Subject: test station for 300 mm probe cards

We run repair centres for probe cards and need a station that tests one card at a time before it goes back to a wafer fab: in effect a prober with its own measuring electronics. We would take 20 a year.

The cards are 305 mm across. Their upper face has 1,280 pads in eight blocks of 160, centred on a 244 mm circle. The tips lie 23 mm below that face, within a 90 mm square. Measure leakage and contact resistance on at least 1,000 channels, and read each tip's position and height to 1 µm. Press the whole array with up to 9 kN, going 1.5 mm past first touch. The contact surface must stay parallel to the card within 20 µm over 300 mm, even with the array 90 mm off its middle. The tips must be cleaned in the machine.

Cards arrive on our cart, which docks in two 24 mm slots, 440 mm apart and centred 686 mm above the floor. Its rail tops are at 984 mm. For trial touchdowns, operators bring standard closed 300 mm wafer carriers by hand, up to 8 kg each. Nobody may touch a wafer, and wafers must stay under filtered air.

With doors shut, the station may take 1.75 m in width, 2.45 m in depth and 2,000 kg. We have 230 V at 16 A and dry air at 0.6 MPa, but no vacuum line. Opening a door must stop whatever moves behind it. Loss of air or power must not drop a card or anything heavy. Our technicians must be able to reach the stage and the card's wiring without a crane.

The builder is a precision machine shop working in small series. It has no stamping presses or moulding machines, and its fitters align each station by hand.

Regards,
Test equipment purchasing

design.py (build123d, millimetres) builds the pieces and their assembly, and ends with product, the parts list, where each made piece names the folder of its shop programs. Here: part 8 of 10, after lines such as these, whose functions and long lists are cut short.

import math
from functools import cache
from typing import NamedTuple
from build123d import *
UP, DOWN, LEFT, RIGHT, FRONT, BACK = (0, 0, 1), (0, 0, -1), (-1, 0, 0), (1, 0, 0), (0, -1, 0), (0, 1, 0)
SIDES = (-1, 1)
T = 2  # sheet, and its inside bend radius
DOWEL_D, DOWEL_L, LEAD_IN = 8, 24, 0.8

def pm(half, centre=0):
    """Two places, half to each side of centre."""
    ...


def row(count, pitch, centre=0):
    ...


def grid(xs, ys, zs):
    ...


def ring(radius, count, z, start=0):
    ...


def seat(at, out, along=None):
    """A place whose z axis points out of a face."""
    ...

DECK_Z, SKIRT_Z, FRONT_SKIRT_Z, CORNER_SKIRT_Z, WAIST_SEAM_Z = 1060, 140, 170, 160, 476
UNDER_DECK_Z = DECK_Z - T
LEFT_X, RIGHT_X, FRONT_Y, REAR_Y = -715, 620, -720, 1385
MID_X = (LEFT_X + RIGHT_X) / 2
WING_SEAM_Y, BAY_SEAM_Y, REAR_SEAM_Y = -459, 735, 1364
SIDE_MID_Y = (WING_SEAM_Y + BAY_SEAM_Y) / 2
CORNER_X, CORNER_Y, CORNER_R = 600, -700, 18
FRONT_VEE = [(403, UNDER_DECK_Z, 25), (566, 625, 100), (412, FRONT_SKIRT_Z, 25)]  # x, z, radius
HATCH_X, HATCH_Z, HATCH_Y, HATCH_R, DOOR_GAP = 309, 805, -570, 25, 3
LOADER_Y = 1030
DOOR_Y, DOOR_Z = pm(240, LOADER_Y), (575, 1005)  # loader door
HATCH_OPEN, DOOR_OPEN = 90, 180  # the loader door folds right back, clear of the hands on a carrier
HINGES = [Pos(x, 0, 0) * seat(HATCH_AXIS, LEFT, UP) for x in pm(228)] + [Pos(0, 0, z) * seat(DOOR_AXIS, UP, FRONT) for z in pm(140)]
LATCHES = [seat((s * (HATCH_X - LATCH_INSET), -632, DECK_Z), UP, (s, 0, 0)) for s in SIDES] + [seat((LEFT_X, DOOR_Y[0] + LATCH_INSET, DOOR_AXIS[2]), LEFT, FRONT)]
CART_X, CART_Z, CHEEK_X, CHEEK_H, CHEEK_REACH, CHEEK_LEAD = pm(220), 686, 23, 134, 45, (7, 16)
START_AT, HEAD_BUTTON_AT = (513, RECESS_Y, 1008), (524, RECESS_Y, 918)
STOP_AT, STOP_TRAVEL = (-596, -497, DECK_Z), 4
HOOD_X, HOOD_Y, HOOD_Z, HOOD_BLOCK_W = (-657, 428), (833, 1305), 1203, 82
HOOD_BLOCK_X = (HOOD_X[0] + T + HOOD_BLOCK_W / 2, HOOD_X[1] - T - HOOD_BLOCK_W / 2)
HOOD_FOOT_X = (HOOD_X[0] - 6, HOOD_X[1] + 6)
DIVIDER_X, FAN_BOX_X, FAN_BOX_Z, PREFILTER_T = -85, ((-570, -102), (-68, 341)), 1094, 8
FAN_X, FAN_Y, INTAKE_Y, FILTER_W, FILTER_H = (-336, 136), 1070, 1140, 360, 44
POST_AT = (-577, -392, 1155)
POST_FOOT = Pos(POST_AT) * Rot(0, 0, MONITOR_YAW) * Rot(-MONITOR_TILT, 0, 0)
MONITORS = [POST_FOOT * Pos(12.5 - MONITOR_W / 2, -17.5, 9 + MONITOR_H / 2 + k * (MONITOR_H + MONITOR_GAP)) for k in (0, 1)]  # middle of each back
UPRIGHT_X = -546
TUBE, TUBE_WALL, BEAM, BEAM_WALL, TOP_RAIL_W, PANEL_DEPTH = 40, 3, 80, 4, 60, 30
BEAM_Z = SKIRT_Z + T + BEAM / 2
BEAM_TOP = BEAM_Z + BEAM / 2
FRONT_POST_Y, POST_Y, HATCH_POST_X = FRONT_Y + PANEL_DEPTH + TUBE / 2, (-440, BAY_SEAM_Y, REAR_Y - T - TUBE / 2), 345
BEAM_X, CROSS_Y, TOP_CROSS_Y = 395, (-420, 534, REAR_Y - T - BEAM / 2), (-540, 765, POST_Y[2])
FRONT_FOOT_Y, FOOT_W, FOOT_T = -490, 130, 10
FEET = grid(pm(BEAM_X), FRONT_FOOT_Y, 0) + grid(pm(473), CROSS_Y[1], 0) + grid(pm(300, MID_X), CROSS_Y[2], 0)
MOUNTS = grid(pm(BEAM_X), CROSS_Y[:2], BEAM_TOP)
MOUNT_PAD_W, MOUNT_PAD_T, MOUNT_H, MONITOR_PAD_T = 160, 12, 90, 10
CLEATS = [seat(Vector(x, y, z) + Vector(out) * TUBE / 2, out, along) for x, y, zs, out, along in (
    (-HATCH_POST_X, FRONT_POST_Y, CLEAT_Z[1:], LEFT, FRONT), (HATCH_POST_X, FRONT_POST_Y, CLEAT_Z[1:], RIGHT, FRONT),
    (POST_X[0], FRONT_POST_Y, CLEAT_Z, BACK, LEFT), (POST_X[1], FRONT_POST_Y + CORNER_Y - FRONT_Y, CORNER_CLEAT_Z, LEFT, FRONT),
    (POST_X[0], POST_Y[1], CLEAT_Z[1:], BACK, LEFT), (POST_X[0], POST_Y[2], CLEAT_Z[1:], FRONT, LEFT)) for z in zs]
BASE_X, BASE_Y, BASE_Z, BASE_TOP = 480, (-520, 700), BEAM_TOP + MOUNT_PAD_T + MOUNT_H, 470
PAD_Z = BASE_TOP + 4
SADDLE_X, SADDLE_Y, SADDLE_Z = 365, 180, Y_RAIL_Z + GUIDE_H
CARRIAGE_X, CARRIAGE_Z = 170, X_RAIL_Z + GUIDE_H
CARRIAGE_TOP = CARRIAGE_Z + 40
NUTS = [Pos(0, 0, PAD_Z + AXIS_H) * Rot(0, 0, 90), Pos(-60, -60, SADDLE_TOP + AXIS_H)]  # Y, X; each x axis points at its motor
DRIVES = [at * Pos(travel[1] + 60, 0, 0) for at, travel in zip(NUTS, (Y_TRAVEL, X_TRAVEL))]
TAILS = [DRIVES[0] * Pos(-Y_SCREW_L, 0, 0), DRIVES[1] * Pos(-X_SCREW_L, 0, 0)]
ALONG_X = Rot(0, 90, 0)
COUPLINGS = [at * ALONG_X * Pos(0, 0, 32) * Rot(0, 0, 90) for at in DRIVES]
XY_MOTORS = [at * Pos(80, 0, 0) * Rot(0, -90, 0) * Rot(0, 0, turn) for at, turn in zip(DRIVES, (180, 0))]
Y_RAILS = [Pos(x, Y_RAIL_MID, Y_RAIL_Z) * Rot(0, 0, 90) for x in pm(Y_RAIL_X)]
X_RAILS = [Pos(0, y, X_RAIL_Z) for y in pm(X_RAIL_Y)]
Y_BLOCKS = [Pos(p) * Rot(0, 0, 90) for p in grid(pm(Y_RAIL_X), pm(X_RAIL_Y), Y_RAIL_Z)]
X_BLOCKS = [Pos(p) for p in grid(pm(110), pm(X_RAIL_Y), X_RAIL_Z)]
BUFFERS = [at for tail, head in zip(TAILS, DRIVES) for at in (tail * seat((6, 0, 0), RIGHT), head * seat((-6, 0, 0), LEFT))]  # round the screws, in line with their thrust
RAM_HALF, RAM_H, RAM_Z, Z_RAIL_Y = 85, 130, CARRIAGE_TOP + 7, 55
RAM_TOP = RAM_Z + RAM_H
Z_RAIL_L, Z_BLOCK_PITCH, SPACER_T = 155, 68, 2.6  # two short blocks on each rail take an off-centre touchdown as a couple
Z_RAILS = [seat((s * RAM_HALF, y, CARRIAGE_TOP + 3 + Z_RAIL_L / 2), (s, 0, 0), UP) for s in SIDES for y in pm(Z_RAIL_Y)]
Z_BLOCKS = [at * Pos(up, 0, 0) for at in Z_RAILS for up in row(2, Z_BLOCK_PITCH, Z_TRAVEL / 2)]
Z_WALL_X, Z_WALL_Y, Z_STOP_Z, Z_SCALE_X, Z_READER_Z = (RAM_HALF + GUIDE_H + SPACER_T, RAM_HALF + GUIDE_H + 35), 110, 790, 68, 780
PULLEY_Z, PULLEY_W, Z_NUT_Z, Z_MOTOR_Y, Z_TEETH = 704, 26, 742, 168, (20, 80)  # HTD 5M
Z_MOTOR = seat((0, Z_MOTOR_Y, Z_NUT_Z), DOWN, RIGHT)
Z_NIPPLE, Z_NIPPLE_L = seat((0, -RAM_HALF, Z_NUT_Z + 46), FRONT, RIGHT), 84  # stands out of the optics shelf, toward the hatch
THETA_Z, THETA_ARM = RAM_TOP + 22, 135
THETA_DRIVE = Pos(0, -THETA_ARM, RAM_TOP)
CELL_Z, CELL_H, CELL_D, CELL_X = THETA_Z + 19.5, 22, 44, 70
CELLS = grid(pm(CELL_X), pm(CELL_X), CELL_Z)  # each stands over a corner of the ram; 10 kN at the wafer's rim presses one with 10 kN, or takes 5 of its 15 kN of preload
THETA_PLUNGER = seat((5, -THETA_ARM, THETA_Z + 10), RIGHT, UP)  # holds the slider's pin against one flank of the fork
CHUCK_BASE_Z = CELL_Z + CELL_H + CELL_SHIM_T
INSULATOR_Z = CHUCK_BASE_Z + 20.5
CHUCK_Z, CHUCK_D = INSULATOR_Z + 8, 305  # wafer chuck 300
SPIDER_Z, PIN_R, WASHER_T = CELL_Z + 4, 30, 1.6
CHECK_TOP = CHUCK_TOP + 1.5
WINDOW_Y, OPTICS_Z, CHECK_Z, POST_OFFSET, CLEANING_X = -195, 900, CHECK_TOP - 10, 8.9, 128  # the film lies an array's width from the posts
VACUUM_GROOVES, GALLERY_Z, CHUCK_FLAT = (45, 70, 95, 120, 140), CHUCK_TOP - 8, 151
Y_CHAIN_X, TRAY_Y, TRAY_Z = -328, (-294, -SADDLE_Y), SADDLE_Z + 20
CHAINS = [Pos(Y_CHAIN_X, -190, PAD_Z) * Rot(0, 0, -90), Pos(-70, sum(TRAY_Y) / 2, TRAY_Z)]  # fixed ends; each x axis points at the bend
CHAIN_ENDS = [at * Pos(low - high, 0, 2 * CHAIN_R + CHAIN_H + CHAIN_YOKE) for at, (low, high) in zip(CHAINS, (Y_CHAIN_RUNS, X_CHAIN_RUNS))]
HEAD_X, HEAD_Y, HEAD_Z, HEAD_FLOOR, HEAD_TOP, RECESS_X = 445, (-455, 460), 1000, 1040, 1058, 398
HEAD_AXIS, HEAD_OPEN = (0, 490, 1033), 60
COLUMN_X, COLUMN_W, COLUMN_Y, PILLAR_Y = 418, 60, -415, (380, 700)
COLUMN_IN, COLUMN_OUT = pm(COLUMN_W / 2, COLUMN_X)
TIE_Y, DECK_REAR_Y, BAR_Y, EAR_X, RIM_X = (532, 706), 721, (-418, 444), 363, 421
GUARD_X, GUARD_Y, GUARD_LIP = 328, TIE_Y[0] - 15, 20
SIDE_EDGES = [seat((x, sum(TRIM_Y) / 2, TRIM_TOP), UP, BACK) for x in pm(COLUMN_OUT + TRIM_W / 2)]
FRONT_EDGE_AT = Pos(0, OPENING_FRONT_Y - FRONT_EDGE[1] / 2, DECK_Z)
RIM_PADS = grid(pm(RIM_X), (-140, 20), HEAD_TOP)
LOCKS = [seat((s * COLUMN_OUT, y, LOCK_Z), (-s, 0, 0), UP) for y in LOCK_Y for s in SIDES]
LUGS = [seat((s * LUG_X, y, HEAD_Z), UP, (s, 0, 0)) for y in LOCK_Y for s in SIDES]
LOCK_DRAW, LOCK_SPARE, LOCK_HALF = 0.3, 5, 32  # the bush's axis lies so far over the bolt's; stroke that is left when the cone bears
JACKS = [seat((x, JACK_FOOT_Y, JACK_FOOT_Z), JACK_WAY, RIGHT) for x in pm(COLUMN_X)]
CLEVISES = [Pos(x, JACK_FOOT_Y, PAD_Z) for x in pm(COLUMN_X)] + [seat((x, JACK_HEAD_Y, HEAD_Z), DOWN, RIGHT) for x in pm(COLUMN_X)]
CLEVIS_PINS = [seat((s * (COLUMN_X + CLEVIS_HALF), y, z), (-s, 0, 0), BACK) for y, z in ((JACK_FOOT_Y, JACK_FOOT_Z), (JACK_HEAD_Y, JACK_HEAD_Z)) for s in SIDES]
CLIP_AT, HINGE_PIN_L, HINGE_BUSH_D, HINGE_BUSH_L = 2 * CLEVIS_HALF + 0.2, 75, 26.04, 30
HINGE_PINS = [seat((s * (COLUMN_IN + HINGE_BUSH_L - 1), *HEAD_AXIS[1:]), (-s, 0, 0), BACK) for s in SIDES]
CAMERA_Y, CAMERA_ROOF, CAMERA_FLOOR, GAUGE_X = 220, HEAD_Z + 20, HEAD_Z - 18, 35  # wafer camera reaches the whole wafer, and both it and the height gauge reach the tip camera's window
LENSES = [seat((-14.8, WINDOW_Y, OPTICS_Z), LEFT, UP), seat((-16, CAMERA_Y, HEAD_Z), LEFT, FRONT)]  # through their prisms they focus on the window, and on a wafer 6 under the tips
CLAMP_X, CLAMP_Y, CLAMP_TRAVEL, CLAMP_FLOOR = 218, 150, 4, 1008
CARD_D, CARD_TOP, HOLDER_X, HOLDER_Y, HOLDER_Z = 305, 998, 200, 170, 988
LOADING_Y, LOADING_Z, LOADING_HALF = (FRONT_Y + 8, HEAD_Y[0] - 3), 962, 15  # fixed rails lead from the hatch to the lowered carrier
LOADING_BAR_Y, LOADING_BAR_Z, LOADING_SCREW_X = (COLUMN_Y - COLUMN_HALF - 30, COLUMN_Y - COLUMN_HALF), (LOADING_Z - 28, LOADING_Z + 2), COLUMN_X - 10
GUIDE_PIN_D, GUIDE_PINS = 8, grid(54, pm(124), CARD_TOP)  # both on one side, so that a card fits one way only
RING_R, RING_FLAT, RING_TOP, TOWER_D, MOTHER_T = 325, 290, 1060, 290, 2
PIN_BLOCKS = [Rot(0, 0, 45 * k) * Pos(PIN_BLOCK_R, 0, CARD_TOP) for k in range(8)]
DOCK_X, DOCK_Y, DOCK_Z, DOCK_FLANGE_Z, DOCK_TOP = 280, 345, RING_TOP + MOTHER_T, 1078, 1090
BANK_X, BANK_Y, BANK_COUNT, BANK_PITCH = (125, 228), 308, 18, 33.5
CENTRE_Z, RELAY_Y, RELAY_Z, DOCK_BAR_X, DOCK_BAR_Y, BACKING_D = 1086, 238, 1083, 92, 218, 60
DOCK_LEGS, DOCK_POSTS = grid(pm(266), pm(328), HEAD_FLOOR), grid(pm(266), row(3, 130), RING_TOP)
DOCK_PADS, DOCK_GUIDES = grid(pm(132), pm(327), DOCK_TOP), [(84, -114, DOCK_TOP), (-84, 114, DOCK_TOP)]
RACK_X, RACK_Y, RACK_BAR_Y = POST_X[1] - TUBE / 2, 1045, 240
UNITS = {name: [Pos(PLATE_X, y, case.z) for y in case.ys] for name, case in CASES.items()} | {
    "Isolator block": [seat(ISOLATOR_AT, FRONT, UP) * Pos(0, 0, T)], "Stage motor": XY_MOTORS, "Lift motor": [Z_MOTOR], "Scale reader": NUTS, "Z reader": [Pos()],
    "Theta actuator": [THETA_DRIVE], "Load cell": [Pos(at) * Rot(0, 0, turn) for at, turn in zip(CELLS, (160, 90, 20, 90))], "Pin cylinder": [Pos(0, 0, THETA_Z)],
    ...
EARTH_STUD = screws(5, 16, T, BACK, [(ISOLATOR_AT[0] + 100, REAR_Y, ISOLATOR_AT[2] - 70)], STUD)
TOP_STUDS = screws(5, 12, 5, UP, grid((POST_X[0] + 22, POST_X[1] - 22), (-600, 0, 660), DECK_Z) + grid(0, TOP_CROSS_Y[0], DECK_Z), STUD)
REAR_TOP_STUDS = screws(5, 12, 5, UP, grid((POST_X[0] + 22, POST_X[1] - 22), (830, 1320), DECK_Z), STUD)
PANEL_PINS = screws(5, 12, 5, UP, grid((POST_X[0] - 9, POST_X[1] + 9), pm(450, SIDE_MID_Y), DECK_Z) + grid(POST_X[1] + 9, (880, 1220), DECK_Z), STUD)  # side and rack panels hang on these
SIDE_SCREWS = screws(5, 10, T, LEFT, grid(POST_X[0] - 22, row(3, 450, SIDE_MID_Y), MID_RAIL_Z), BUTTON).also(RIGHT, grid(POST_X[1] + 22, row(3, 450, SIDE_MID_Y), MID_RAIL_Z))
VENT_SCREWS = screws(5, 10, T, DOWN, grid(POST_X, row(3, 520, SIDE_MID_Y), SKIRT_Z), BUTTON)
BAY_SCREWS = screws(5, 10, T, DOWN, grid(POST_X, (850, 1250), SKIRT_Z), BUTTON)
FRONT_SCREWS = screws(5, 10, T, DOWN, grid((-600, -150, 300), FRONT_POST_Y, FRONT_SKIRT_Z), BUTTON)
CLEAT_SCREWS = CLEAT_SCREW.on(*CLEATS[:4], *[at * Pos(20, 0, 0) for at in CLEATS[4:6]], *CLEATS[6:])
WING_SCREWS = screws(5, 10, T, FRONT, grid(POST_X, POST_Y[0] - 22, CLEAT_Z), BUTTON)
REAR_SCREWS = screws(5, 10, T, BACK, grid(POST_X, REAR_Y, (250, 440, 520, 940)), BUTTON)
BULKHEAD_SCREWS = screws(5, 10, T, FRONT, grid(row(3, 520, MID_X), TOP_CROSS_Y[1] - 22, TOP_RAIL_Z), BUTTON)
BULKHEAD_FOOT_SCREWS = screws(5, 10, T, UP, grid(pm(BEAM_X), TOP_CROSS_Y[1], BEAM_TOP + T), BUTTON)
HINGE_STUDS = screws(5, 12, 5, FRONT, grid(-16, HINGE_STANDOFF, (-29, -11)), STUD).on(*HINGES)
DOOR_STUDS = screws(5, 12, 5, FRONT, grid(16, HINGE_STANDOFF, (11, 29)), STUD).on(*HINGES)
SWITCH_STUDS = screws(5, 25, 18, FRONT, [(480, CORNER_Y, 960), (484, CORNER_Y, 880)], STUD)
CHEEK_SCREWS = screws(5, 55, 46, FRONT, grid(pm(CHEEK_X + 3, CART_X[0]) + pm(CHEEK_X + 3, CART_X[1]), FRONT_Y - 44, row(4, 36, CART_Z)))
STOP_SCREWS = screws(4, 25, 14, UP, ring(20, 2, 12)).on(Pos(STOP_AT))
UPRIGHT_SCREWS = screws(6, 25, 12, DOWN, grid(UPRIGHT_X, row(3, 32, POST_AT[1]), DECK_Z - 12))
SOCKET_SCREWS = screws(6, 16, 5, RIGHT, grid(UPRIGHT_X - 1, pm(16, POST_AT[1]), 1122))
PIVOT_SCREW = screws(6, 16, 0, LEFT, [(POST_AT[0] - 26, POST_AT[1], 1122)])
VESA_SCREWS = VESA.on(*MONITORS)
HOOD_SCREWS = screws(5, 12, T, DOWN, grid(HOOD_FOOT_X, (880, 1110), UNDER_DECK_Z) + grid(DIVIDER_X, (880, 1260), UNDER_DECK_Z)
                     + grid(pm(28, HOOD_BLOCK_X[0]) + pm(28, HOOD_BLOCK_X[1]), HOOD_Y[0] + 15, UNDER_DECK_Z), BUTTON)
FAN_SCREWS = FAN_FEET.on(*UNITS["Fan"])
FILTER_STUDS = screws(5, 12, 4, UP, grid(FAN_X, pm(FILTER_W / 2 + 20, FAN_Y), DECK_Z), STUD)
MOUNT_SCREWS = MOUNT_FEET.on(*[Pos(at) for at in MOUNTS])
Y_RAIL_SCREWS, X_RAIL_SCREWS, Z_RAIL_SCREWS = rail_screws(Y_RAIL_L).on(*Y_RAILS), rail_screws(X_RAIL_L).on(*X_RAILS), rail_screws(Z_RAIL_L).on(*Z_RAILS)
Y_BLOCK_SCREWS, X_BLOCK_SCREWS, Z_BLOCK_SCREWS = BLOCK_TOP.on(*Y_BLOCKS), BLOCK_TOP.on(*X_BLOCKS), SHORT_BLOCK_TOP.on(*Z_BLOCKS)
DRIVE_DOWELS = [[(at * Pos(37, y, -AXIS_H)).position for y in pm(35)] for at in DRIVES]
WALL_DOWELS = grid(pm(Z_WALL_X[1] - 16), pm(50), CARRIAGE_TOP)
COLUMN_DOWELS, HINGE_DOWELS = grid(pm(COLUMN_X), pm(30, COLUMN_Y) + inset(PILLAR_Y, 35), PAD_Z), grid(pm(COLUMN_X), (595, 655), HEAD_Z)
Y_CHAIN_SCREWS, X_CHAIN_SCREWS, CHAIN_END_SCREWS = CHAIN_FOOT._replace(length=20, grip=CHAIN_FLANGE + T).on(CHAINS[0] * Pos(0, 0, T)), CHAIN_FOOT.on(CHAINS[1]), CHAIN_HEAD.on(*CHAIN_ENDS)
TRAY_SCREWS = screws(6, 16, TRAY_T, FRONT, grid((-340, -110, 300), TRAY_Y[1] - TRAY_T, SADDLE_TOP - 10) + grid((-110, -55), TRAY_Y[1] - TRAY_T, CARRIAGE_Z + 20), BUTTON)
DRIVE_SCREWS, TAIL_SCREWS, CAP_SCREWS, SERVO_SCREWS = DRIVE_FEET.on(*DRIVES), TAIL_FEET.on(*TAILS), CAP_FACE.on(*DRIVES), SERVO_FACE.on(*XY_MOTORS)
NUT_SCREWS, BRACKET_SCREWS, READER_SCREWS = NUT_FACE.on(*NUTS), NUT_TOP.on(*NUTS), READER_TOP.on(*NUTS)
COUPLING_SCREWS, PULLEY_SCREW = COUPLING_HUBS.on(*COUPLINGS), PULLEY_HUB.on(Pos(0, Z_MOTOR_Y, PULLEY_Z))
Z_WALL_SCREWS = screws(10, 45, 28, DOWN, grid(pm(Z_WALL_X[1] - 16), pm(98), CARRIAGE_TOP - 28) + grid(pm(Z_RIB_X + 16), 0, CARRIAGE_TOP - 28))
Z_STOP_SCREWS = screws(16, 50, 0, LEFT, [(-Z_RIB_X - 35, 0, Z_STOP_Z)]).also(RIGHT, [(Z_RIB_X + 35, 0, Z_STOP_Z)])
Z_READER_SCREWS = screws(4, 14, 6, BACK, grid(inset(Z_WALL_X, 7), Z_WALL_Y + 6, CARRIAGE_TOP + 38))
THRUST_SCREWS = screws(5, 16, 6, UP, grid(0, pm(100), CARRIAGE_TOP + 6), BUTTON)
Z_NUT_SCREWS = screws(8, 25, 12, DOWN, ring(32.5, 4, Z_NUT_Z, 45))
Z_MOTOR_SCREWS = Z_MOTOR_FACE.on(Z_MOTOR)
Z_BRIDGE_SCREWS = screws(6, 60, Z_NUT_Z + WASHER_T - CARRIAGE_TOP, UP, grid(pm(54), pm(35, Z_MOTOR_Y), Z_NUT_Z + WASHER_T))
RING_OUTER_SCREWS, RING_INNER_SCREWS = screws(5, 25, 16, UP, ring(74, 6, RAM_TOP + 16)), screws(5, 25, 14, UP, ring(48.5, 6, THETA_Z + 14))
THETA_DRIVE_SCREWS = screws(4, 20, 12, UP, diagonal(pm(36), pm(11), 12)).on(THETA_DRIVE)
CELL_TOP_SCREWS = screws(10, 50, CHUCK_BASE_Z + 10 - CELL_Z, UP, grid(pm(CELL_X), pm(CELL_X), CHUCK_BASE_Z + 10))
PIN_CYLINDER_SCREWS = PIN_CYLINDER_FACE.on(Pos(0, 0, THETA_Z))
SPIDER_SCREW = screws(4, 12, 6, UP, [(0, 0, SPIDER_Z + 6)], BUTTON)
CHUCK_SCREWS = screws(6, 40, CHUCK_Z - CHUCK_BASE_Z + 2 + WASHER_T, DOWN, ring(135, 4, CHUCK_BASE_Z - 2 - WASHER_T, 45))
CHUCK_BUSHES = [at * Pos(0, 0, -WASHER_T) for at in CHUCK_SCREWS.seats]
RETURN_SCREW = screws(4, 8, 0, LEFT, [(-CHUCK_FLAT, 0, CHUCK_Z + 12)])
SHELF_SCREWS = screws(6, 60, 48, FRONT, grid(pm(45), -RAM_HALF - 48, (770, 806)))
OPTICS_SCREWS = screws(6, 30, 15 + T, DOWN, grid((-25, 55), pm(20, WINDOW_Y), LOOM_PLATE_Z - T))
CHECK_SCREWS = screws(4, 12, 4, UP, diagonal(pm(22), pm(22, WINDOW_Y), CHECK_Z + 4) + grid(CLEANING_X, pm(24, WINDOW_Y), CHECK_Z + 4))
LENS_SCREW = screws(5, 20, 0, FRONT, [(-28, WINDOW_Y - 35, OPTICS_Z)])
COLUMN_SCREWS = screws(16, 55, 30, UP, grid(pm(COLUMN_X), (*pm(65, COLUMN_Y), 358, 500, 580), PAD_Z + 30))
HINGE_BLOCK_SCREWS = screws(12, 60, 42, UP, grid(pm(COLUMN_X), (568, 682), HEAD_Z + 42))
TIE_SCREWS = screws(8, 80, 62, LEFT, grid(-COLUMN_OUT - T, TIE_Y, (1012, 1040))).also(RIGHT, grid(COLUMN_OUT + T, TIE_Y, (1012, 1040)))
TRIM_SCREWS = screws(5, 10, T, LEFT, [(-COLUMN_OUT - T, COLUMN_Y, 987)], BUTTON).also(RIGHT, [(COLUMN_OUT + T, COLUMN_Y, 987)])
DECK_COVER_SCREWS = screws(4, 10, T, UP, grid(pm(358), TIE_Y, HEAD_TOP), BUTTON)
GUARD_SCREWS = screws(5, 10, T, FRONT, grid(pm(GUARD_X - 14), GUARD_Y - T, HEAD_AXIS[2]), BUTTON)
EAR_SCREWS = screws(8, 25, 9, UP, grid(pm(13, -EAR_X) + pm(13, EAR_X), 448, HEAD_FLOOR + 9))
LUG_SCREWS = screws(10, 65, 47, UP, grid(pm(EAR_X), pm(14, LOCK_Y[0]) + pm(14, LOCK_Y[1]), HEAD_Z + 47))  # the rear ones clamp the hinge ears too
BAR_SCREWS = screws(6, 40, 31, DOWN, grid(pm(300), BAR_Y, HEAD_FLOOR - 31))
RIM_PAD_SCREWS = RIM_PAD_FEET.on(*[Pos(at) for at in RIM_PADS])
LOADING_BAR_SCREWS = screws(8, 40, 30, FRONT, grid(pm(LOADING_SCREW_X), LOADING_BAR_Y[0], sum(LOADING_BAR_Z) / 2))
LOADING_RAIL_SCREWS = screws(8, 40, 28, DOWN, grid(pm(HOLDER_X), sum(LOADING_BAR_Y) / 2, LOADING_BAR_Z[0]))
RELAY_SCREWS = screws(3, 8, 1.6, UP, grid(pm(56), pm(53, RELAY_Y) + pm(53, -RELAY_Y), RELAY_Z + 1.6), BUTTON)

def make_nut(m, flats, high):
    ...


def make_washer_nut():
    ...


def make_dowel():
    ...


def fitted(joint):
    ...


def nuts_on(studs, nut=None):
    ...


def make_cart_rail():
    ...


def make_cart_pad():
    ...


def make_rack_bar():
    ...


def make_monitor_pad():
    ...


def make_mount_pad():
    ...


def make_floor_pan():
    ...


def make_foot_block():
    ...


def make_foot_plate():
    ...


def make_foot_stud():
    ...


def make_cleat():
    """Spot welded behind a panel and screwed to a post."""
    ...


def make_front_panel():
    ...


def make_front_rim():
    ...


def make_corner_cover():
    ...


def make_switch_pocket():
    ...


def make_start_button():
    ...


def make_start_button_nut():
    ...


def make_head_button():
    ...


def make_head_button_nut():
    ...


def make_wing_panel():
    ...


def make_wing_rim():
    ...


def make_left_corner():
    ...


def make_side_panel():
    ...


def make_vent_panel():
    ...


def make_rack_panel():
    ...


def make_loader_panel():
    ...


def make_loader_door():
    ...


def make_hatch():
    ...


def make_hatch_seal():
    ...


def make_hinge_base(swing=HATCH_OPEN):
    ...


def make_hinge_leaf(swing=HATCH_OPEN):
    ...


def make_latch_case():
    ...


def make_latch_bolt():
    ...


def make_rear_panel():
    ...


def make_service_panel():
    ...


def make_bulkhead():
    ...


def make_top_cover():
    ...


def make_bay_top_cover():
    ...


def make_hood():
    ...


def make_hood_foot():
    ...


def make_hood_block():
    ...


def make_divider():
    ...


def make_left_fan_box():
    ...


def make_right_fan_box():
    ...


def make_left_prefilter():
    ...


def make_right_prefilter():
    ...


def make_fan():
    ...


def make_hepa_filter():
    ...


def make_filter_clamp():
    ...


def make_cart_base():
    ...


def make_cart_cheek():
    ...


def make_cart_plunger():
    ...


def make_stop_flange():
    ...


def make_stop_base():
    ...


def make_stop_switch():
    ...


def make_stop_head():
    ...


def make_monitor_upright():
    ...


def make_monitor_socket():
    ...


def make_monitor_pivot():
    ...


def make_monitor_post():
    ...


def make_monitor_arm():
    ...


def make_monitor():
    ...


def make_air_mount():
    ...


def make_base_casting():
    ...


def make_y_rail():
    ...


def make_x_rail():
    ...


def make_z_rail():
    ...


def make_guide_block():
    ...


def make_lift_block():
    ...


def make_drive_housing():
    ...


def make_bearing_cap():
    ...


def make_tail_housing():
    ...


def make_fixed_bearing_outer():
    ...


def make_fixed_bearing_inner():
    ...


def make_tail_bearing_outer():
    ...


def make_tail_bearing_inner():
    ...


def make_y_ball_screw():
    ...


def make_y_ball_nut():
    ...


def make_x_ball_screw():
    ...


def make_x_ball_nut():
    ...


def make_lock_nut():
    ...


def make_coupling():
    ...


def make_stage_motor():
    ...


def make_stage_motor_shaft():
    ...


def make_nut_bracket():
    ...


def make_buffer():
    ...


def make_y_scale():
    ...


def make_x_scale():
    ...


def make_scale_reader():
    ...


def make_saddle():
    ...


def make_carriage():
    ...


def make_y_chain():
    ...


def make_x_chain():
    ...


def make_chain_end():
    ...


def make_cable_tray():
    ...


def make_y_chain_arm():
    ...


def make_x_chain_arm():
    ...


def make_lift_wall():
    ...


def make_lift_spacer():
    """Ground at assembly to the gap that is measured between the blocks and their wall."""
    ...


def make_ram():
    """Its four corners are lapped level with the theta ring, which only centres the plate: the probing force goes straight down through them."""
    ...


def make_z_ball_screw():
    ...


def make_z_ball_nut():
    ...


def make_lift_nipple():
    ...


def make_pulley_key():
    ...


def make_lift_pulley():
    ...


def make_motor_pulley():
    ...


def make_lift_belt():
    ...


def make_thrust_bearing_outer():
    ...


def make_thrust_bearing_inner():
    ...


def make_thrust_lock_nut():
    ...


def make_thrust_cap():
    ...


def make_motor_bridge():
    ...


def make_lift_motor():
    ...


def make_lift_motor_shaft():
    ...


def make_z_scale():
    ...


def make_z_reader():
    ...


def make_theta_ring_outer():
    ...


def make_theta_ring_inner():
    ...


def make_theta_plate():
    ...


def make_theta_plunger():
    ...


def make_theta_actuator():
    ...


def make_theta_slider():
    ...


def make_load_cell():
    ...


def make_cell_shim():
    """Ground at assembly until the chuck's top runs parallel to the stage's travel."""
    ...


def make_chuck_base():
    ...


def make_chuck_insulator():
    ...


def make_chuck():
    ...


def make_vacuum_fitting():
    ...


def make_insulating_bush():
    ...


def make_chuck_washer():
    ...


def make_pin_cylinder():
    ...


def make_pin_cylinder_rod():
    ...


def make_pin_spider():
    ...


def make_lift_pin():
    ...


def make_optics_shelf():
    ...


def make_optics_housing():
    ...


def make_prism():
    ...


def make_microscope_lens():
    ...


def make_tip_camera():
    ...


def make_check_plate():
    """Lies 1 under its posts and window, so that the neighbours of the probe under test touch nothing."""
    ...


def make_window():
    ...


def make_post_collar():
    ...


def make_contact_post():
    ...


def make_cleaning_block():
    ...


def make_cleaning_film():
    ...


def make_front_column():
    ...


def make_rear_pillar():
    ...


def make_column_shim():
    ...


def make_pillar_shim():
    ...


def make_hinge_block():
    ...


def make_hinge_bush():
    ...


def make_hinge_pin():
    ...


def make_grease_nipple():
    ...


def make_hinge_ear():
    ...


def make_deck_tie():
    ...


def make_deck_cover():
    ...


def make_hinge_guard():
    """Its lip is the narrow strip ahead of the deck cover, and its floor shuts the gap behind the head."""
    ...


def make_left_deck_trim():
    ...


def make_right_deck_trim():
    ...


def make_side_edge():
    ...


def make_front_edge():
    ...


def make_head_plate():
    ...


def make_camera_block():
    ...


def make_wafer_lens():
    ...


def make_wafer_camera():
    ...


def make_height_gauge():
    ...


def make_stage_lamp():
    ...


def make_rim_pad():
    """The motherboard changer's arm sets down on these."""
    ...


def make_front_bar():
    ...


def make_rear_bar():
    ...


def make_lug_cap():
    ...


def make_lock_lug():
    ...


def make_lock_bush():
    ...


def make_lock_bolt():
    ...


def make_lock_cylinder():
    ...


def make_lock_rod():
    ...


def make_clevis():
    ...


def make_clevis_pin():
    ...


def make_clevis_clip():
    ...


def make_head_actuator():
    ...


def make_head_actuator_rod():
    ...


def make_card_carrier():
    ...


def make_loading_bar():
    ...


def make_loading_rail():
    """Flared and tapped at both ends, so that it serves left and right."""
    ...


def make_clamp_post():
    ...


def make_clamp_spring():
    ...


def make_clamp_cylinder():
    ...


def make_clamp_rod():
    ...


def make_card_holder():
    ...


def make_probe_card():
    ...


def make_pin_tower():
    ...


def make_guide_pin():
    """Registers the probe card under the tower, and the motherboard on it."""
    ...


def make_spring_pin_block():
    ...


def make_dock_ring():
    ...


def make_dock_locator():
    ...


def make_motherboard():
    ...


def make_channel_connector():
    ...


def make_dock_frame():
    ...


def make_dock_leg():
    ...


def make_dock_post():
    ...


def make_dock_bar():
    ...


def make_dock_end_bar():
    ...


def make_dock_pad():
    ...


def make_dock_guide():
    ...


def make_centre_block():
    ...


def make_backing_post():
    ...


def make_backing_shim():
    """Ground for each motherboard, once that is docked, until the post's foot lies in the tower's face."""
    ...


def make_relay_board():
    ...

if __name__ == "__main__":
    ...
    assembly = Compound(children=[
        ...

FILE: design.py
        Pos(0, FRONT_POST_Y, CART_Z) * make_cart_rail(),  # Cart rail-1
        *[Pos(x, FRONT_Y + T, CART_Z) * make_cart_pad() for x in CART_X],  # Cart pad
        *[Pos(RACK_X - 4, RACK_Y + s * RACK_BAR_Y, BEAM_Z) * Rot(0, 0, 90 - 90 * s) * make_rack_bar() for s in SIDES],  # Rack bar
        Pos(UPRIGHT_X, POST_AT[1], UNDER_DECK_Z - MONITOR_PAD_T) * make_monitor_pad(),  # Monitor pad-1
        *[Pos(at) * make_mount_pad() for at in MOUNTS],  # Mount pad
        Pos(0, 0, BEAM_TOP) * make_floor_pan(),  # Floor pan-1
        *[Pos(x, y, SKIRT_Z + T) * make_foot_block() for x, y, _ in FEET],  # Foot block
        *[Pos(at) * make_foot_plate() for at in FEET],  # Foot plate
        *[Pos(x, y, FOOT_T) * make_foot_stud() for x, y, _ in FEET],  # Foot stud
        *[Pos(x, y, SKIRT_Z + T - 65) * make_nut(30, 46, 15) for x, y, _ in FEET],  # Foot nut
        *[at * make_cleat() for at in CLEATS],  # Cleat
        Pos(0, FRONT_Y, FRONT_SKIRT_Z) * make_front_panel(),  # Front panel-1
        Pos(FRONT_VEE[2][0], FRONT_Y + T, FRONT_SKIRT_Z) * make_front_rim(),  # Front rim-1
        Pos(CORNER_X, CORNER_Y, CORNER_SKIRT_Z) * make_corner_cover(),  # Corner cover-1
        Pos(START_AT) * make_switch_pocket(),  # Switch pocket-1
        seat(START_AT, FRONT) * make_start_button(),  # Start button-1
        seat(START_AT, BACK) * Pos(0, 0, 3) * make_start_button_nut(),  # Start button nut-1
        seat(HEAD_BUTTON_AT, FRONT) * make_head_button(),  # Head button-1
        seat(HEAD_BUTTON_AT, BACK) * Pos(0, 0, 3) * make_head_button_nut(),  # Head button nut-1
        Pos(RIGHT_X, WING_SEAM_Y, SKIRT_Z) * make_wing_panel(),  # Wing panel-1
        Pos(CORNER_X, WING_SEAM_Y, SKIRT_Z) * make_wing_rim(),  # Wing rim-1
        Pos(LEFT_X, FRONT_Y, FRONT_SKIRT_Z) * make_left_corner(),  # Left corner-1
        *[Pos(x, SIDE_MID_Y, WAIST_SEAM_Z) * Rot(0, 0, turn) * make_side_panel() for x, turn in ((LEFT_X, 180), (RIGHT_X, 0))],  # Side panel
        *[Pos(x, SIDE_MID_Y, SKIRT_Z) * Rot(0, 0, turn) * make_vent_panel() for x, turn in ((LEFT_X, 180), (RIGHT_X, 0))],  # Vent panel
        Pos(RIGHT_X, BAY_SEAM_Y, SKIRT_Z) * make_rack_panel(),  # Rack panel-1
        Pos(LEFT_X, BAY_SEAM_Y, SKIRT_Z) * make_loader_panel(),  # Loader panel-1
        Pos(LEFT_X, LOADER_Y, DOOR_Z[0]) * make_loader_door(),  # Loader door-1
        Pos(0, FRONT_Y, HATCH_Z) * make_hatch(),  # Hatch-1
        Pos(0, TOP_CROSS_Y[0] - TUBE / 2, UNDER_DECK_Z) * make_hatch_seal(),  # Hatch seal-1
        *[at * make_hinge_base() for at in HINGES[:2]],  # Hinge base
        *[at * make_hinge_base(DOOR_OPEN) for at in HINGES[2:]],  # Door hinge base
        *[at * make_hinge_leaf() for at in HINGES[:2]],  # Hinge leaf
        *[at * make_hinge_leaf(DOOR_OPEN) for at in HINGES[2:]],  # Door hinge leaf
        *[at * make_latch_case() for at in LATCHES],  # Latch case
        *[at * make_latch_bolt() for at in LATCHES],  # Latch bolt
        Pos(MID_X, REAR_Y, WAIST_SEAM_Z) * make_rear_panel(),  # Rear panel-1
        Pos(MID_X, REAR_Y, SKIRT_Z) * make_service_panel(),  # Service panel-1
        Pos(MID_X, TOP_CROSS_Y[1], BEAM_TOP) * make_bulkhead(),  # Bulkhead-1
        Pos(0, 0, UNDER_DECK_Z) * make_top_cover(),  # Top cover-1
        Pos(0, FAN_Y, UNDER_DECK_Z) * make_bay_top_cover(),  # Bay top cover-1
        Pos(HOOD_X[0], HOOD_Y[0], HOOD_Z) * make_hood(),  # Hood-1
        *[Pos(x, HOOD_Y[0], DECK_Z) * make_hood_foot() for x in HOOD_FOOT_X],  # Hood foot
        *[Pos(x, HOOD_Y[0], DECK_Z) * make_hood_block() for x in HOOD_BLOCK_X],  # Hood block
        Pos(DIVIDER_X, HOOD_Y[0], DECK_Z) * make_divider(),  # Divider-1
        Pos(FAN_X[0], FAN_Y, FAN_BOX_Z) * make_left_fan_box(),  # Left fan box-1
        Pos(FAN_X[1], FAN_Y, FAN_BOX_Z) * make_right_fan_box(),  # Right fan box-1
        Pos(FAN_X[0], FAN_Y, FAN_BOX_Z) * make_left_prefilter(),  # Left prefilter-1
        Pos(FAN_X[1], FAN_Y, FAN_BOX_Z) * make_right_prefilter(),  # Right prefilter-1
        *[at * make_fan() for at in UNITS["Fan"]],  # Fan
        *[Pos(x, FAN_Y, UNDER_DECK_Z) * make_hepa_filter() for x in FAN_X],  # HEPA filter
        *[Pos(x, FAN_Y, UNDER_DECK_Z) * Rot(0, 0, turn) * make_filter_clamp() for x in FAN_X for turn in (0, 180)],  # Filter clamp
        *[Pos(x, FRONT_Y, CART_Z) * make_cart_base() for x in CART_X],  # Cart base
        *[Pos(x, FRONT_Y - 5, CART_Z) * Rot(0, turn, 0) * Pos(CHEEK_X, 0, 0) * make_cart_cheek() for x in CART_X for turn in (180, 0)],  # Cart cheek
        *[seat((x + s * (CHEEK_X + 11), FRONT_Y - 27, CART_Z), (s, 0, 0)) * make_cart_plunger() for s, x in zip(SIDES, CART_X)],  # Cart plunger
        Pos(STOP_AT) * make_stop_flange(),  # Stop flange-1
        Pos(STOP_AT) * make_stop_base(),  # Stop base-1
        Pos(STOP_AT) * make_stop_switch(),  # Stop switch-1
        Pos(STOP_AT) * make_stop_head(),  # Stop head-1
        Pos(UPRIGHT_X, POST_AT[1], DECK_Z) * make_monitor_upright(),  # Monitor upright-1
        Pos(POST_AT) * make_monitor_socket(),  # Monitor socket-1
        Pos(POST_AT) * make_monitor_pivot(),  # Monitor pivot-1
        POST_FOOT * make_monitor_post(),  # Monitor post-1
        *[at * make_monitor_arm() for at in MONITORS],  # Monitor arm
        *[at * make_monitor() for at in MONITORS],  # Monitor
        *fitted(TOP_STUDS),  # Cover stud
        *nuts_on(TOP_STUDS, make_washer_nut()),  # Washer nut
        *fitted(REAR_TOP_STUDS),  # Cover stud
        *nuts_on(REAR_TOP_STUDS, make_washer_nut()),  # Washer nut
        *fitted(PANEL_PINS),  # Cover stud
        *fitted(HINGE_STUDS),  # Cover stud
        *nuts_on(HINGE_STUDS),  # Cover nut
        *fitted(DOOR_STUDS),  # Cover stud
        *nuts_on(DOOR_STUDS),  # Cover nut
        *fitted(SWITCH_STUDS),  # Pocket stud
        *nuts_on(SWITCH_STUDS),  # Cover nut
        *fitted(FILTER_STUDS),  # Cover stud
        *nuts_on(FILTER_STUDS),  # Cover nut
        *fitted(EARTH_STUD),  # Service stud
        *nuts_on(EARTH_STUD),  # Cover nut
        *fitted(SIDE_SCREWS),  # Cover screw
        *fitted(VENT_SCREWS),  # Cover screw
        *fitted(BAY_SCREWS),  # Cover screw
        *fitted(FRONT_SCREWS),  # Cover screw
        *fitted(CLEAT_SCREWS),  # Cover screw
        *fitted(WING_SCREWS),  # Cover screw
        *fitted(REAR_SCREWS),  # Cover screw
        *fitted(BULKHEAD_SCREWS),  # Cover screw
        *fitted(BULKHEAD_FOOT_SCREWS),  # Cover screw
        *fitted(CHEEK_SCREWS),  # Cheek screw
        *fitted(STOP_SCREWS),  # Stop base screw
        *fitted(UPRIGHT_SCREWS),  # Upright screw
        *fitted(SOCKET_SCREWS),  # Socket screw
        *fitted(PIVOT_SCREW),  # Pivot screw
        *fitted(VESA_SCREWS),  # Screw M4x12
        *fitted(HOOD_SCREWS),  # Hood screw
        *fitted(FAN_SCREWS),  # Button screw M4x10
        *[at * make_air_mount() for at in UNITS["Air mount"]],  # Air mount
        Pos(0, 0, BASE_Z) * make_base_casting(),  # Base casting-1
        *[at * make_y_rail() for at in Y_RAILS],  # Y rail
        *[at * make_x_rail() for at in X_RAILS],  # X rail
        *[at * make_z_rail() for at in Z_RAILS],  # Z rail
        *[at * make_guide_block() for at in Y_BLOCKS + X_BLOCKS],  # Guide block
        *[at * make_lift_block() for at in Z_BLOCKS],  # Lift block
        *[at * make_drive_housing() for at in DRIVES],  # Drive housing
        *[at * make_bearing_cap() for at in DRIVES],  # Bearing cap
        *[at * make_tail_housing() for at in TAILS],  # Tail housing
        *[at * ALONG_X * make_fixed_bearing_outer() for at in DRIVES],  # Fixed bearing outer
        *[at * ALONG_X * make_fixed_bearing_inner() for at in DRIVES],  # Fixed bearing inner
        *[at * ALONG_X * Pos(0, 0, -9) * make_tail_bearing_outer() for at in TAILS],  # Tail bearing outer
        *[at * ALONG_X * Pos(0, 0, -9) * make_tail_bearing_inner() for at in TAILS],  # Tail bearing inner
        DRIVES[0] * ALONG_X * make_y_ball_screw(),  # Y ball screw-1
        NUTS[0] * make_y_ball_nut(),  # Y ball nut-1
        DRIVES[1] * ALONG_X * make_x_ball_screw(),  # X ball screw-1
        NUTS[1] * make_x_ball_nut(),  # X ball nut-1
        *[at * ALONG_X * Pos(0, 0, 18) * make_lock_nut() for at in DRIVES],  # Lock nut
        *[at * make_coupling() for at in COUPLINGS],  # Coupling
        *[at * make_stage_motor() for at in XY_MOTORS],  # Stage motor
        *[at * make_stage_motor_shaft() for at in XY_MOTORS],  # Stage motor shaft
        *[at * make_nut_bracket() for at in NUTS],  # Nut bracket
        *[at * make_buffer() for at in BUFFERS],  # Buffer
        NUTS[0] * make_y_scale(),  # Y scale-1
        NUTS[1] * make_x_scale(),  # X scale-1
        *[at * make_scale_reader() for at in NUTS],  # Scale reader
        Pos(0, 0, SADDLE_Z) * make_saddle(),  # Saddle-1
        Pos(0, 0, CARRIAGE_Z) * make_carriage(),  # Carriage-1
        *[Pos(at) * Pos(0, 0, -DOWEL_L / 2) * make_dowel() for at in COLUMN_DOWELS + sum(DRIVE_DOWELS, []) + WALL_DOWELS + HINGE_DOWELS],  # Dowel
        CHAINS[0] * make_y_chain(),  # Y chain-1
        CHAINS[1] * make_x_chain(),  # X chain-1
        *[at * make_chain_end() for at in CHAIN_ENDS],  # Chain end
        Pos(0, TRAY_Y[1], TRAY_Z) * make_cable_tray(),  # Cable tray-1
        Pos(CHAIN_ENDS[0].position) * make_y_chain_arm(),  # Y chain arm-1
        Pos(CHAIN_ENDS[1].position) * make_x_chain_arm(),  # X chain arm-1
        *[Rot(0, 0, turn) * Pos(Z_WALL_X[0], 0, CARRIAGE_TOP) * make_lift_wall() for turn in (180, 0)],  # Lift wall

        *[Rot(0, 0, turn) * Pos(Z_WALL_X[0], 0, CARRIAGE_TOP) * make_lift_spacer() for turn in (180, 0)],  # Lift spacer
        Pos(0, 0, RAM_Z) * make_ram(),  # Ram-1
        Z_NIPPLE * make_lift_nipple(),  # Lift nipple-1
        Pos(0, 0, CARRIAGE_TOP) * make_z_ball_screw(),  # Z ball screw-1
        Pos(0, 0, Z_NUT_Z) * make_z_ball_nut(),  # Z ball nut-1
        Pos(0, 0, PULLEY_Z) * make_pulley_key(),  # Pulley key-1
        Pos(0, 0, PULLEY_Z) * make_lift_pulley(),  # Lift pulley-1
        Pos(0, Z_MOTOR_Y, PULLEY_Z) * make_motor_pulley(),  # Motor pulley-1
        Pos(0, 0, PULLEY_Z + 0.5) * make_lift_belt(),  # Lift belt-1
        Pos(0, 0, CARRIAGE_TOP) * make_thrust_bearing_outer(),  # Thrust bearing outer-1
        Pos(0, 0, CARRIAGE_TOP) * make_thrust_bearing_inner(),  # Thrust bearing inner-1
        Pos(0, 0, CARRIAGE_TOP - 28) * make_thrust_lock_nut(),  # Thrust lock nut-1
        Pos(0, 0, CARRIAGE_TOP) * make_thrust_cap(),  # Thrust cap-1
        Pos(0, Z_MOTOR_Y, CARRIAGE_TOP) * make_motor_bridge(),  # Motor bridge-1
        *[at * Pos(0, 0, -WASHER_T) * make_chuck_washer() for at in Z_BRIDGE_SCREWS.seats],  # Bridge washer
        Z_MOTOR * make_lift_motor(),  # Lift motor-1
        Z_MOTOR * make_lift_motor_shaft(),  # Lift motor shaft-1
        Pos(Z_SCALE_X, RAM_HALF, Z_READER_Z) * make_z_scale(),  # Z scale-1
        Pos(Z_SCALE_X, RAM_HALF, Z_READER_Z) * make_z_reader(),  # Z reader-1
        Pos(0, 0, RAM_TOP) * make_theta_ring_outer(),  # Theta ring outer-1
        Pos(0, 0, RAM_TOP) * make_theta_ring_inner(),  # Theta ring inner-1
        Pos(0, 0, THETA_Z) * make_theta_plate(),  # Theta plate-1
        THETA_PLUNGER * make_theta_plunger(),  # Theta plunger-1
        THETA_DRIVE * make_theta_actuator(),  # Theta actuator-1
        THETA_DRIVE * make_theta_slider(),  # Theta slider-1
        *[at * make_load_cell() for at in UNITS["Load cell"]],  # Load cell
        Pos(0, 0, CHUCK_BASE_Z) * make_chuck_base(),  # Chuck base-1
        Pos(0, 0, INSULATOR_Z) * make_chuck_insulator(),  # Chuck insulator-1
        Pos(0, 0, CHUCK_Z) * make_chuck(),  # Chuck-1
        seat((CHUCK_FLAT, 0, GALLERY_Z), RIGHT) * make_vacuum_fitting(),  # Vacuum fitting-1
        *[at * make_insulating_bush() for at in CHUCK_BUSHES],  # Insulating bush
        *[at * make_chuck_washer() for at in CHUCK_BUSHES],  # Chuck washer
        Pos(0, 0, THETA_Z) * make_pin_cylinder(),  # Pin cylinder-1
        Pos(0, 0, THETA_Z) * make_pin_cylinder_rod(),  # Pin cylinder rod-1
        Pos(0, 0, SPIDER_Z) * make_pin_spider(),  # Pin spider-1
        *[Pos(at) * make_lift_pin() for at in ring(PIN_R, 3, SPIDER_Z + 6, 90)],  # Lift pin
        Pos(0, -RAM_HALF, RAM_TOP) * make_optics_shelf(),  # Optics shelf-1
        Pos(0, WINDOW_Y, RAM_TOP) * make_optics_housing(),  # Optics housing-1
        *[Pos(at) * make_prism() for at in ((0, WINDOW_Y, OPTICS_Z), (0, CAMERA_Y, HEAD_Z))],  # Prism
        LENSES[0] * make_microscope_lens(),  # Microscope lens-1
        LENSES[1] * make_wafer_lens(),  # Wafer lens-1
        UNITS["Tip camera"][0] * make_tip_camera(),  # Tip camera-1
        Pos(0, WINDOW_Y, CHECK_Z) * make_check_plate(),  # Check plate-1
        Pos(0, WINDOW_Y, CHECK_TOP) * make_window(),  # Window-1
        *[Pos(x, WINDOW_Y, CHECK_Z) * make_post_collar() for x in pm(POST_OFFSET)],  # Post collar
        *[Pos(x, WINDOW_Y, CHECK_Z) * make_contact_post() for x in pm(POST_OFFSET)],  # Contact post
        Pos(CLEANING_X, WINDOW_Y, CHECK_Z) * make_cleaning_block(),  # Cleaning block-1
        Pos(CLEANING_X, WINDOW_Y, CHECK_TOP) * make_cleaning_film(),  # Cleaning film-1
        *fitted(MOUNT_SCREWS),  # Mount screw
        *fitted(Y_RAIL_SCREWS),  # Rail screw
        *fitted(X_RAIL_SCREWS),  # Rail screw
        *fitted(Z_RAIL_SCREWS),  # Rail screw
        *fitted(Y_BLOCK_SCREWS),  # Block screw
        *fitted(X_BLOCK_SCREWS),  # Block screw
        *fitted(Z_BLOCK_SCREWS),  # Block screw
        *fitted(DRIVE_SCREWS),  # Housing screw
        *fitted(TAIL_SCREWS),  # Tail screw
        *fitted(CAP_SCREWS),  # Cap screw
        *fitted(SERVO_SCREWS),  # Stage motor screw
        *fitted(COUPLING_SCREWS),  # Coupling screw
        *fitted(PULLEY_SCREW),  # Pulley screw
        *fitted(NUT_SCREWS),  # Screw M5x20
        *fitted(BRACKET_SCREWS),  # Bracket screw
        *fitted(READER_SCREWS),  # Reader screw
        *fitted(Y_CHAIN_SCREWS),  # Screw M5x20
        *fitted(X_CHAIN_SCREWS),  # X chain screw
        *fitted(CHAIN_END_SCREWS),  # Chain end screw
        *fitted(TRAY_SCREWS),  # Tray screw
        *fitted(Z_WALL_SCREWS),  # Wall screw
        *fitted(Z_STOP_SCREWS),  # Lift stop screw
        *fitted(Z_READER_SCREWS),  # Z reader screw
        *fitted(THRUST_SCREWS),  # Thrust cap screw
        *fitted(Z_NUT_SCREWS),  # Screw M8x25
        *fitted(Z_MOTOR_SCREWS),  # Lift motor screw
        *fitted(Z_BRIDGE_SCREWS),  # Bridge screw
        *fitted(RING_OUTER_SCREWS),  # Outer ring screw
        *fitted(RING_INNER_SCREWS),  # Inner ring screw
        *fitted(THETA_DRIVE_SCREWS),  # Theta actuator screw
        *[Pos(at) * Pos(0, 0, CELL_H) * make_cell_shim() for at in CELLS],  # Cell shim
        *fitted(CELL_TOP_SCREWS),  # Cell top screw
        *fitted(PIN_CYLINDER_SCREWS),  # Pin cylinder screw
        *fitted(SPIDER_SCREW),  # Spider screw
        *fitted(CHUCK_SCREWS),  # Chuck screw
        *fitted(RETURN_SCREW),  # Return screw
        *fitted(SHELF_SCREWS),  # Shelf screw
        *fitted(OPTICS_SCREWS),  # Optics screw
        *fitted(CHECK_SCREWS),  # Screw M4x12
        *fitted(LENS_SCREW),  # Lens screw
        *[Pos(s * COLUMN_X, COLUMN_Y, PAD_Z) * Rot(0, 0, 90 - 90 * s) * make_front_column() for s in SIDES],  # Front column
        *[Pos(x, PILLAR_Y[0], PAD_Z) * make_rear_pillar() for x in pm(COLUMN_X)],  # Rear pillar
        *[Pos(s * COLUMN_X, COLUMN_Y, PAD_Z + SPACER_T / 2) * Rot(0, 90 - 90 * s, 0) * make_column_shim() for s in SIDES],  # Column shim
        *[Pos(s * COLUMN_X, PILLAR_Y[0], PAD_Z + SPACER_T / 2) * Rot(0, 90 - 90 * s, 0) * make_pillar_shim() for s in SIDES],  # Pillar shim
        Pos(0, LOADING_BAR_Y[1], LOADING_BAR_Z[0]) * make_loading_bar(),  # Loading bar-1
        *[Pos(s * HOLDER_X, sum(LOADING_Y) / 2, LOADING_Z) * Rot(0, 0, 90 - 90 * s) * make_loading_rail() for s in SIDES],  # Loading rail
        *fitted(LOADING_BAR_SCREWS),  # Loading screw
        *fitted(LOADING_RAIL_SCREWS),  # Loading screw
        *[Pos(x, HEAD_AXIS[1], HEAD_Z) * make_hinge_block() for x in pm(COLUMN_X)],  # Hinge block
        *[Pos(x, *HEAD_AXIS[1:]) * ALONG_X * make_hinge_bush() for x in pm(COLUMN_IN + HINGE_BUSH_L / 2)],  # Hinge bush
        *[at * make_hinge_pin() for at in HINGE_PINS],  # Hinge pin
        *[at * Pos(0, 0, HINGE_PIN_L) * make_grease_nipple() for at in HINGE_PINS],  # Grease nipple
        *[Pos(x, HEAD_AXIS[1], HEAD_FLOOR) * make_hinge_ear() for x in pm(EAR_X)],  # Hinge ear
        *[Pos(0, y, HEAD_Z) * make_deck_tie() for y in TIE_Y],  # Deck tie
        Pos(0, TIE_Y[0], HEAD_TOP - T) * make_deck_cover(),  # Deck cover-1
        Pos(0, GUARD_Y, HEAD_Z) * make_hinge_guard(),  # Hinge guard-1
        *fitted(GUARD_SCREWS),  # Cover screw
        Pos(-COLUMN_OUT, 0, HEAD_TOP) * make_left_deck_trim(),  # Left deck trim-1
        Pos(COLUMN_OUT, 0, HEAD_TOP) * make_right_deck_trim(),  # Right deck trim-1
        *[at * make_side_edge() for at in SIDE_EDGES],  # Side edge
        FRONT_EDGE_AT * make_front_edge(),  # Front edge-1
        Pos(0, 0, HEAD_Z) * make_head_plate(),  # Head plate-1
        Pos(0, CAMERA_Y, CAMERA_ROOF) * make_camera_block(),  # Camera block-1
        UNITS["Wafer camera"][0] * make_wafer_camera(),  # Wafer camera-1
        UNITS["Height gauge"][0] * make_height_gauge(),  # Height gauge-1
        UNITS["Stage lamp"][0] * make_stage_lamp(),  # Stage lamp-1
        *[Pos(at) * make_rim_pad() for at in RIM_PADS],  # Rim pad
        Pos(0, BAR_Y[0], HEAD_FLOOR) * make_front_bar(),  # Front bar-1
        Pos(0, BAR_Y[1], HEAD_FLOOR) * make_rear_bar(),  # Rear bar-1
        *[at * Pos(0, 0, HEAD_FLOOR - HEAD_Z) * make_lug_cap() for at in LUGS[:2]],  # Lug cap
        *[at * make_lock_lug() for at in LUGS],  # Lock lug
        *[at * Pos(LOCK_DRAW, 0, 0) * make_lock_bush() for at in LOCKS],  # Lock bush
        *[at * make_lock_bolt() for at in LOCKS],  # Lock bolt
        *[at * make_lock_cylinder() for at in LOCKS],  # Lock cylinder
        *[at * make_lock_rod() for at in LOCKS],  # Lock rod
        *[at * make_clevis() for at in CLEVISES],  # Clevis
        *[at * make_clevis_pin() for at in CLEVIS_PINS],  # Clevis pin
        *[at * Pos(0, 0, CLIP_AT) * make_clevis_clip() for at in CLEVIS_PINS],  # Clevis clip
        *[at * make_head_actuator() for at in JACKS],  # Head actuator
        *[at * make_head_actuator_rod() for at in JACKS],  # Head actuator rod
        Pos(0, 0, CARD_TOP) * make_card_carrier(),  # Card carrier-1
        *[Pos(at) * make_clamp_post() for at in grid(pm(CLAMP_X), pm(CLAMP_Y), CARD_TOP)],  # Clamp post
        *[Pos(at) * make_clamp_spring() for at in grid(pm(CLAMP_X), pm(CLAMP_Y), CLAMP_FLOOR)],  # Clamp spring
        *[at * make_clamp_cylinder() for at in UNITS["Clamp cylinder"]],  # Clamp cylinder
        *[Pos(x, 0, CLAMP_FLOOR) * make_clamp_rod() for x in pm(CLAMP_X)],  # Clamp rod
        Pos(0, 0, HOLDER_Z) * make_card_holder(),  # Card holder-1
        Pos(0, 0, CARD_TOP) * make_probe_card(),  # Probe card-1
        Pos(0, 0, CARD_TOP) * make_pin_tower(),  # Pin tower-1
        *[Pos(at) * make_guide_pin() for at in GUIDE_PINS],  # Guide pin
        *[at * make_spring_pin_block() for at in PIN_BLOCKS],  # Spring pin block
        Pos(0, 0, HEAD_FLOOR) * make_dock_ring(),  # Dock ring-1
        *[Rot(0, 0, turn) * Pos(RING_FLAT, 0, HEAD_FLOOR) * make_dock_locator() for turn in (180, 0)],  # Dock locator
        Pos(0, 0, RING_TOP) * make_motherboard(),  # Motherboard-1
        *[Pos(at) * make_channel_connector() for at in grid(pm(sum(BANK_X) / 2), row(BANK_COUNT, BANK_PITCH), DOCK_Z)],  # Channel connector
        Pos(0, 0, DOCK_Z) * make_dock_frame(),  # Dock frame-1
        *[Pos(x, y, DOCK_FLANGE_Z) * make_dock_leg() for x, y, _ in DOCK_LEGS],  # Dock leg
        *[Pos(x, y, DOCK_FLANGE_Z) * make_dock_post() for x, y, _ in DOCK_POSTS],  # Dock post
        *[Pos(at) * Rot(0, 0, 180 * (at[1] < 0)) * make_dock_bar() for at in grid(pm(DOCK_BAR_X), pm(DOCK_BAR_Y), DOCK_TOP)],  # Dock bar
        *[Rot(0, 0, turn) * Pos(0, DOCK_Y, DOCK_TOP) * make_dock_end_bar() for turn in (180, 0)],  # Dock end bar
        *[Pos(at) * make_dock_pad() for at in DOCK_PADS],  # Dock pad
        *[Pos(at) * make_dock_guide() for at in DOCK_GUIDES],  # Dock guide
        Pos(0, 0, CENTRE_Z) * make_centre_block(),  # Centre block-1
        Pos(0, 0, CARD_TOP) * make_backing_post(),  # Backing post-1
        Pos(0, 0, CENTRE_Z) * make_backing_shim(),  # Backing shim-1
        *[seat((0, y, RELAY_Z + RELAY_SCREWS.grip), DOWN, RIGHT) * make_relay_board() for y in pm(RELAY_Y)],  # Relay board
        *fitted(COLUMN_SCREWS),  # Column screw
        *fitted(HINGE_BLOCK_SCREWS),  # Hinge block screw
        *fitted(TIE_SCREWS),  # Tie screw
        *fitted(TRIM_SCREWS),  # Cover screw
        *fitted(DECK_COVER_SCREWS),  # Button screw M4x10
        *fitted(EAR_SCREWS),  # Screw M8x25
        *fitted(LUG_SCREWS),  # Lug screw
        *fitted(BAR_SCREWS),  # Bar screw
        *fitted(RIM_PAD_SCREWS),  # Cover screw
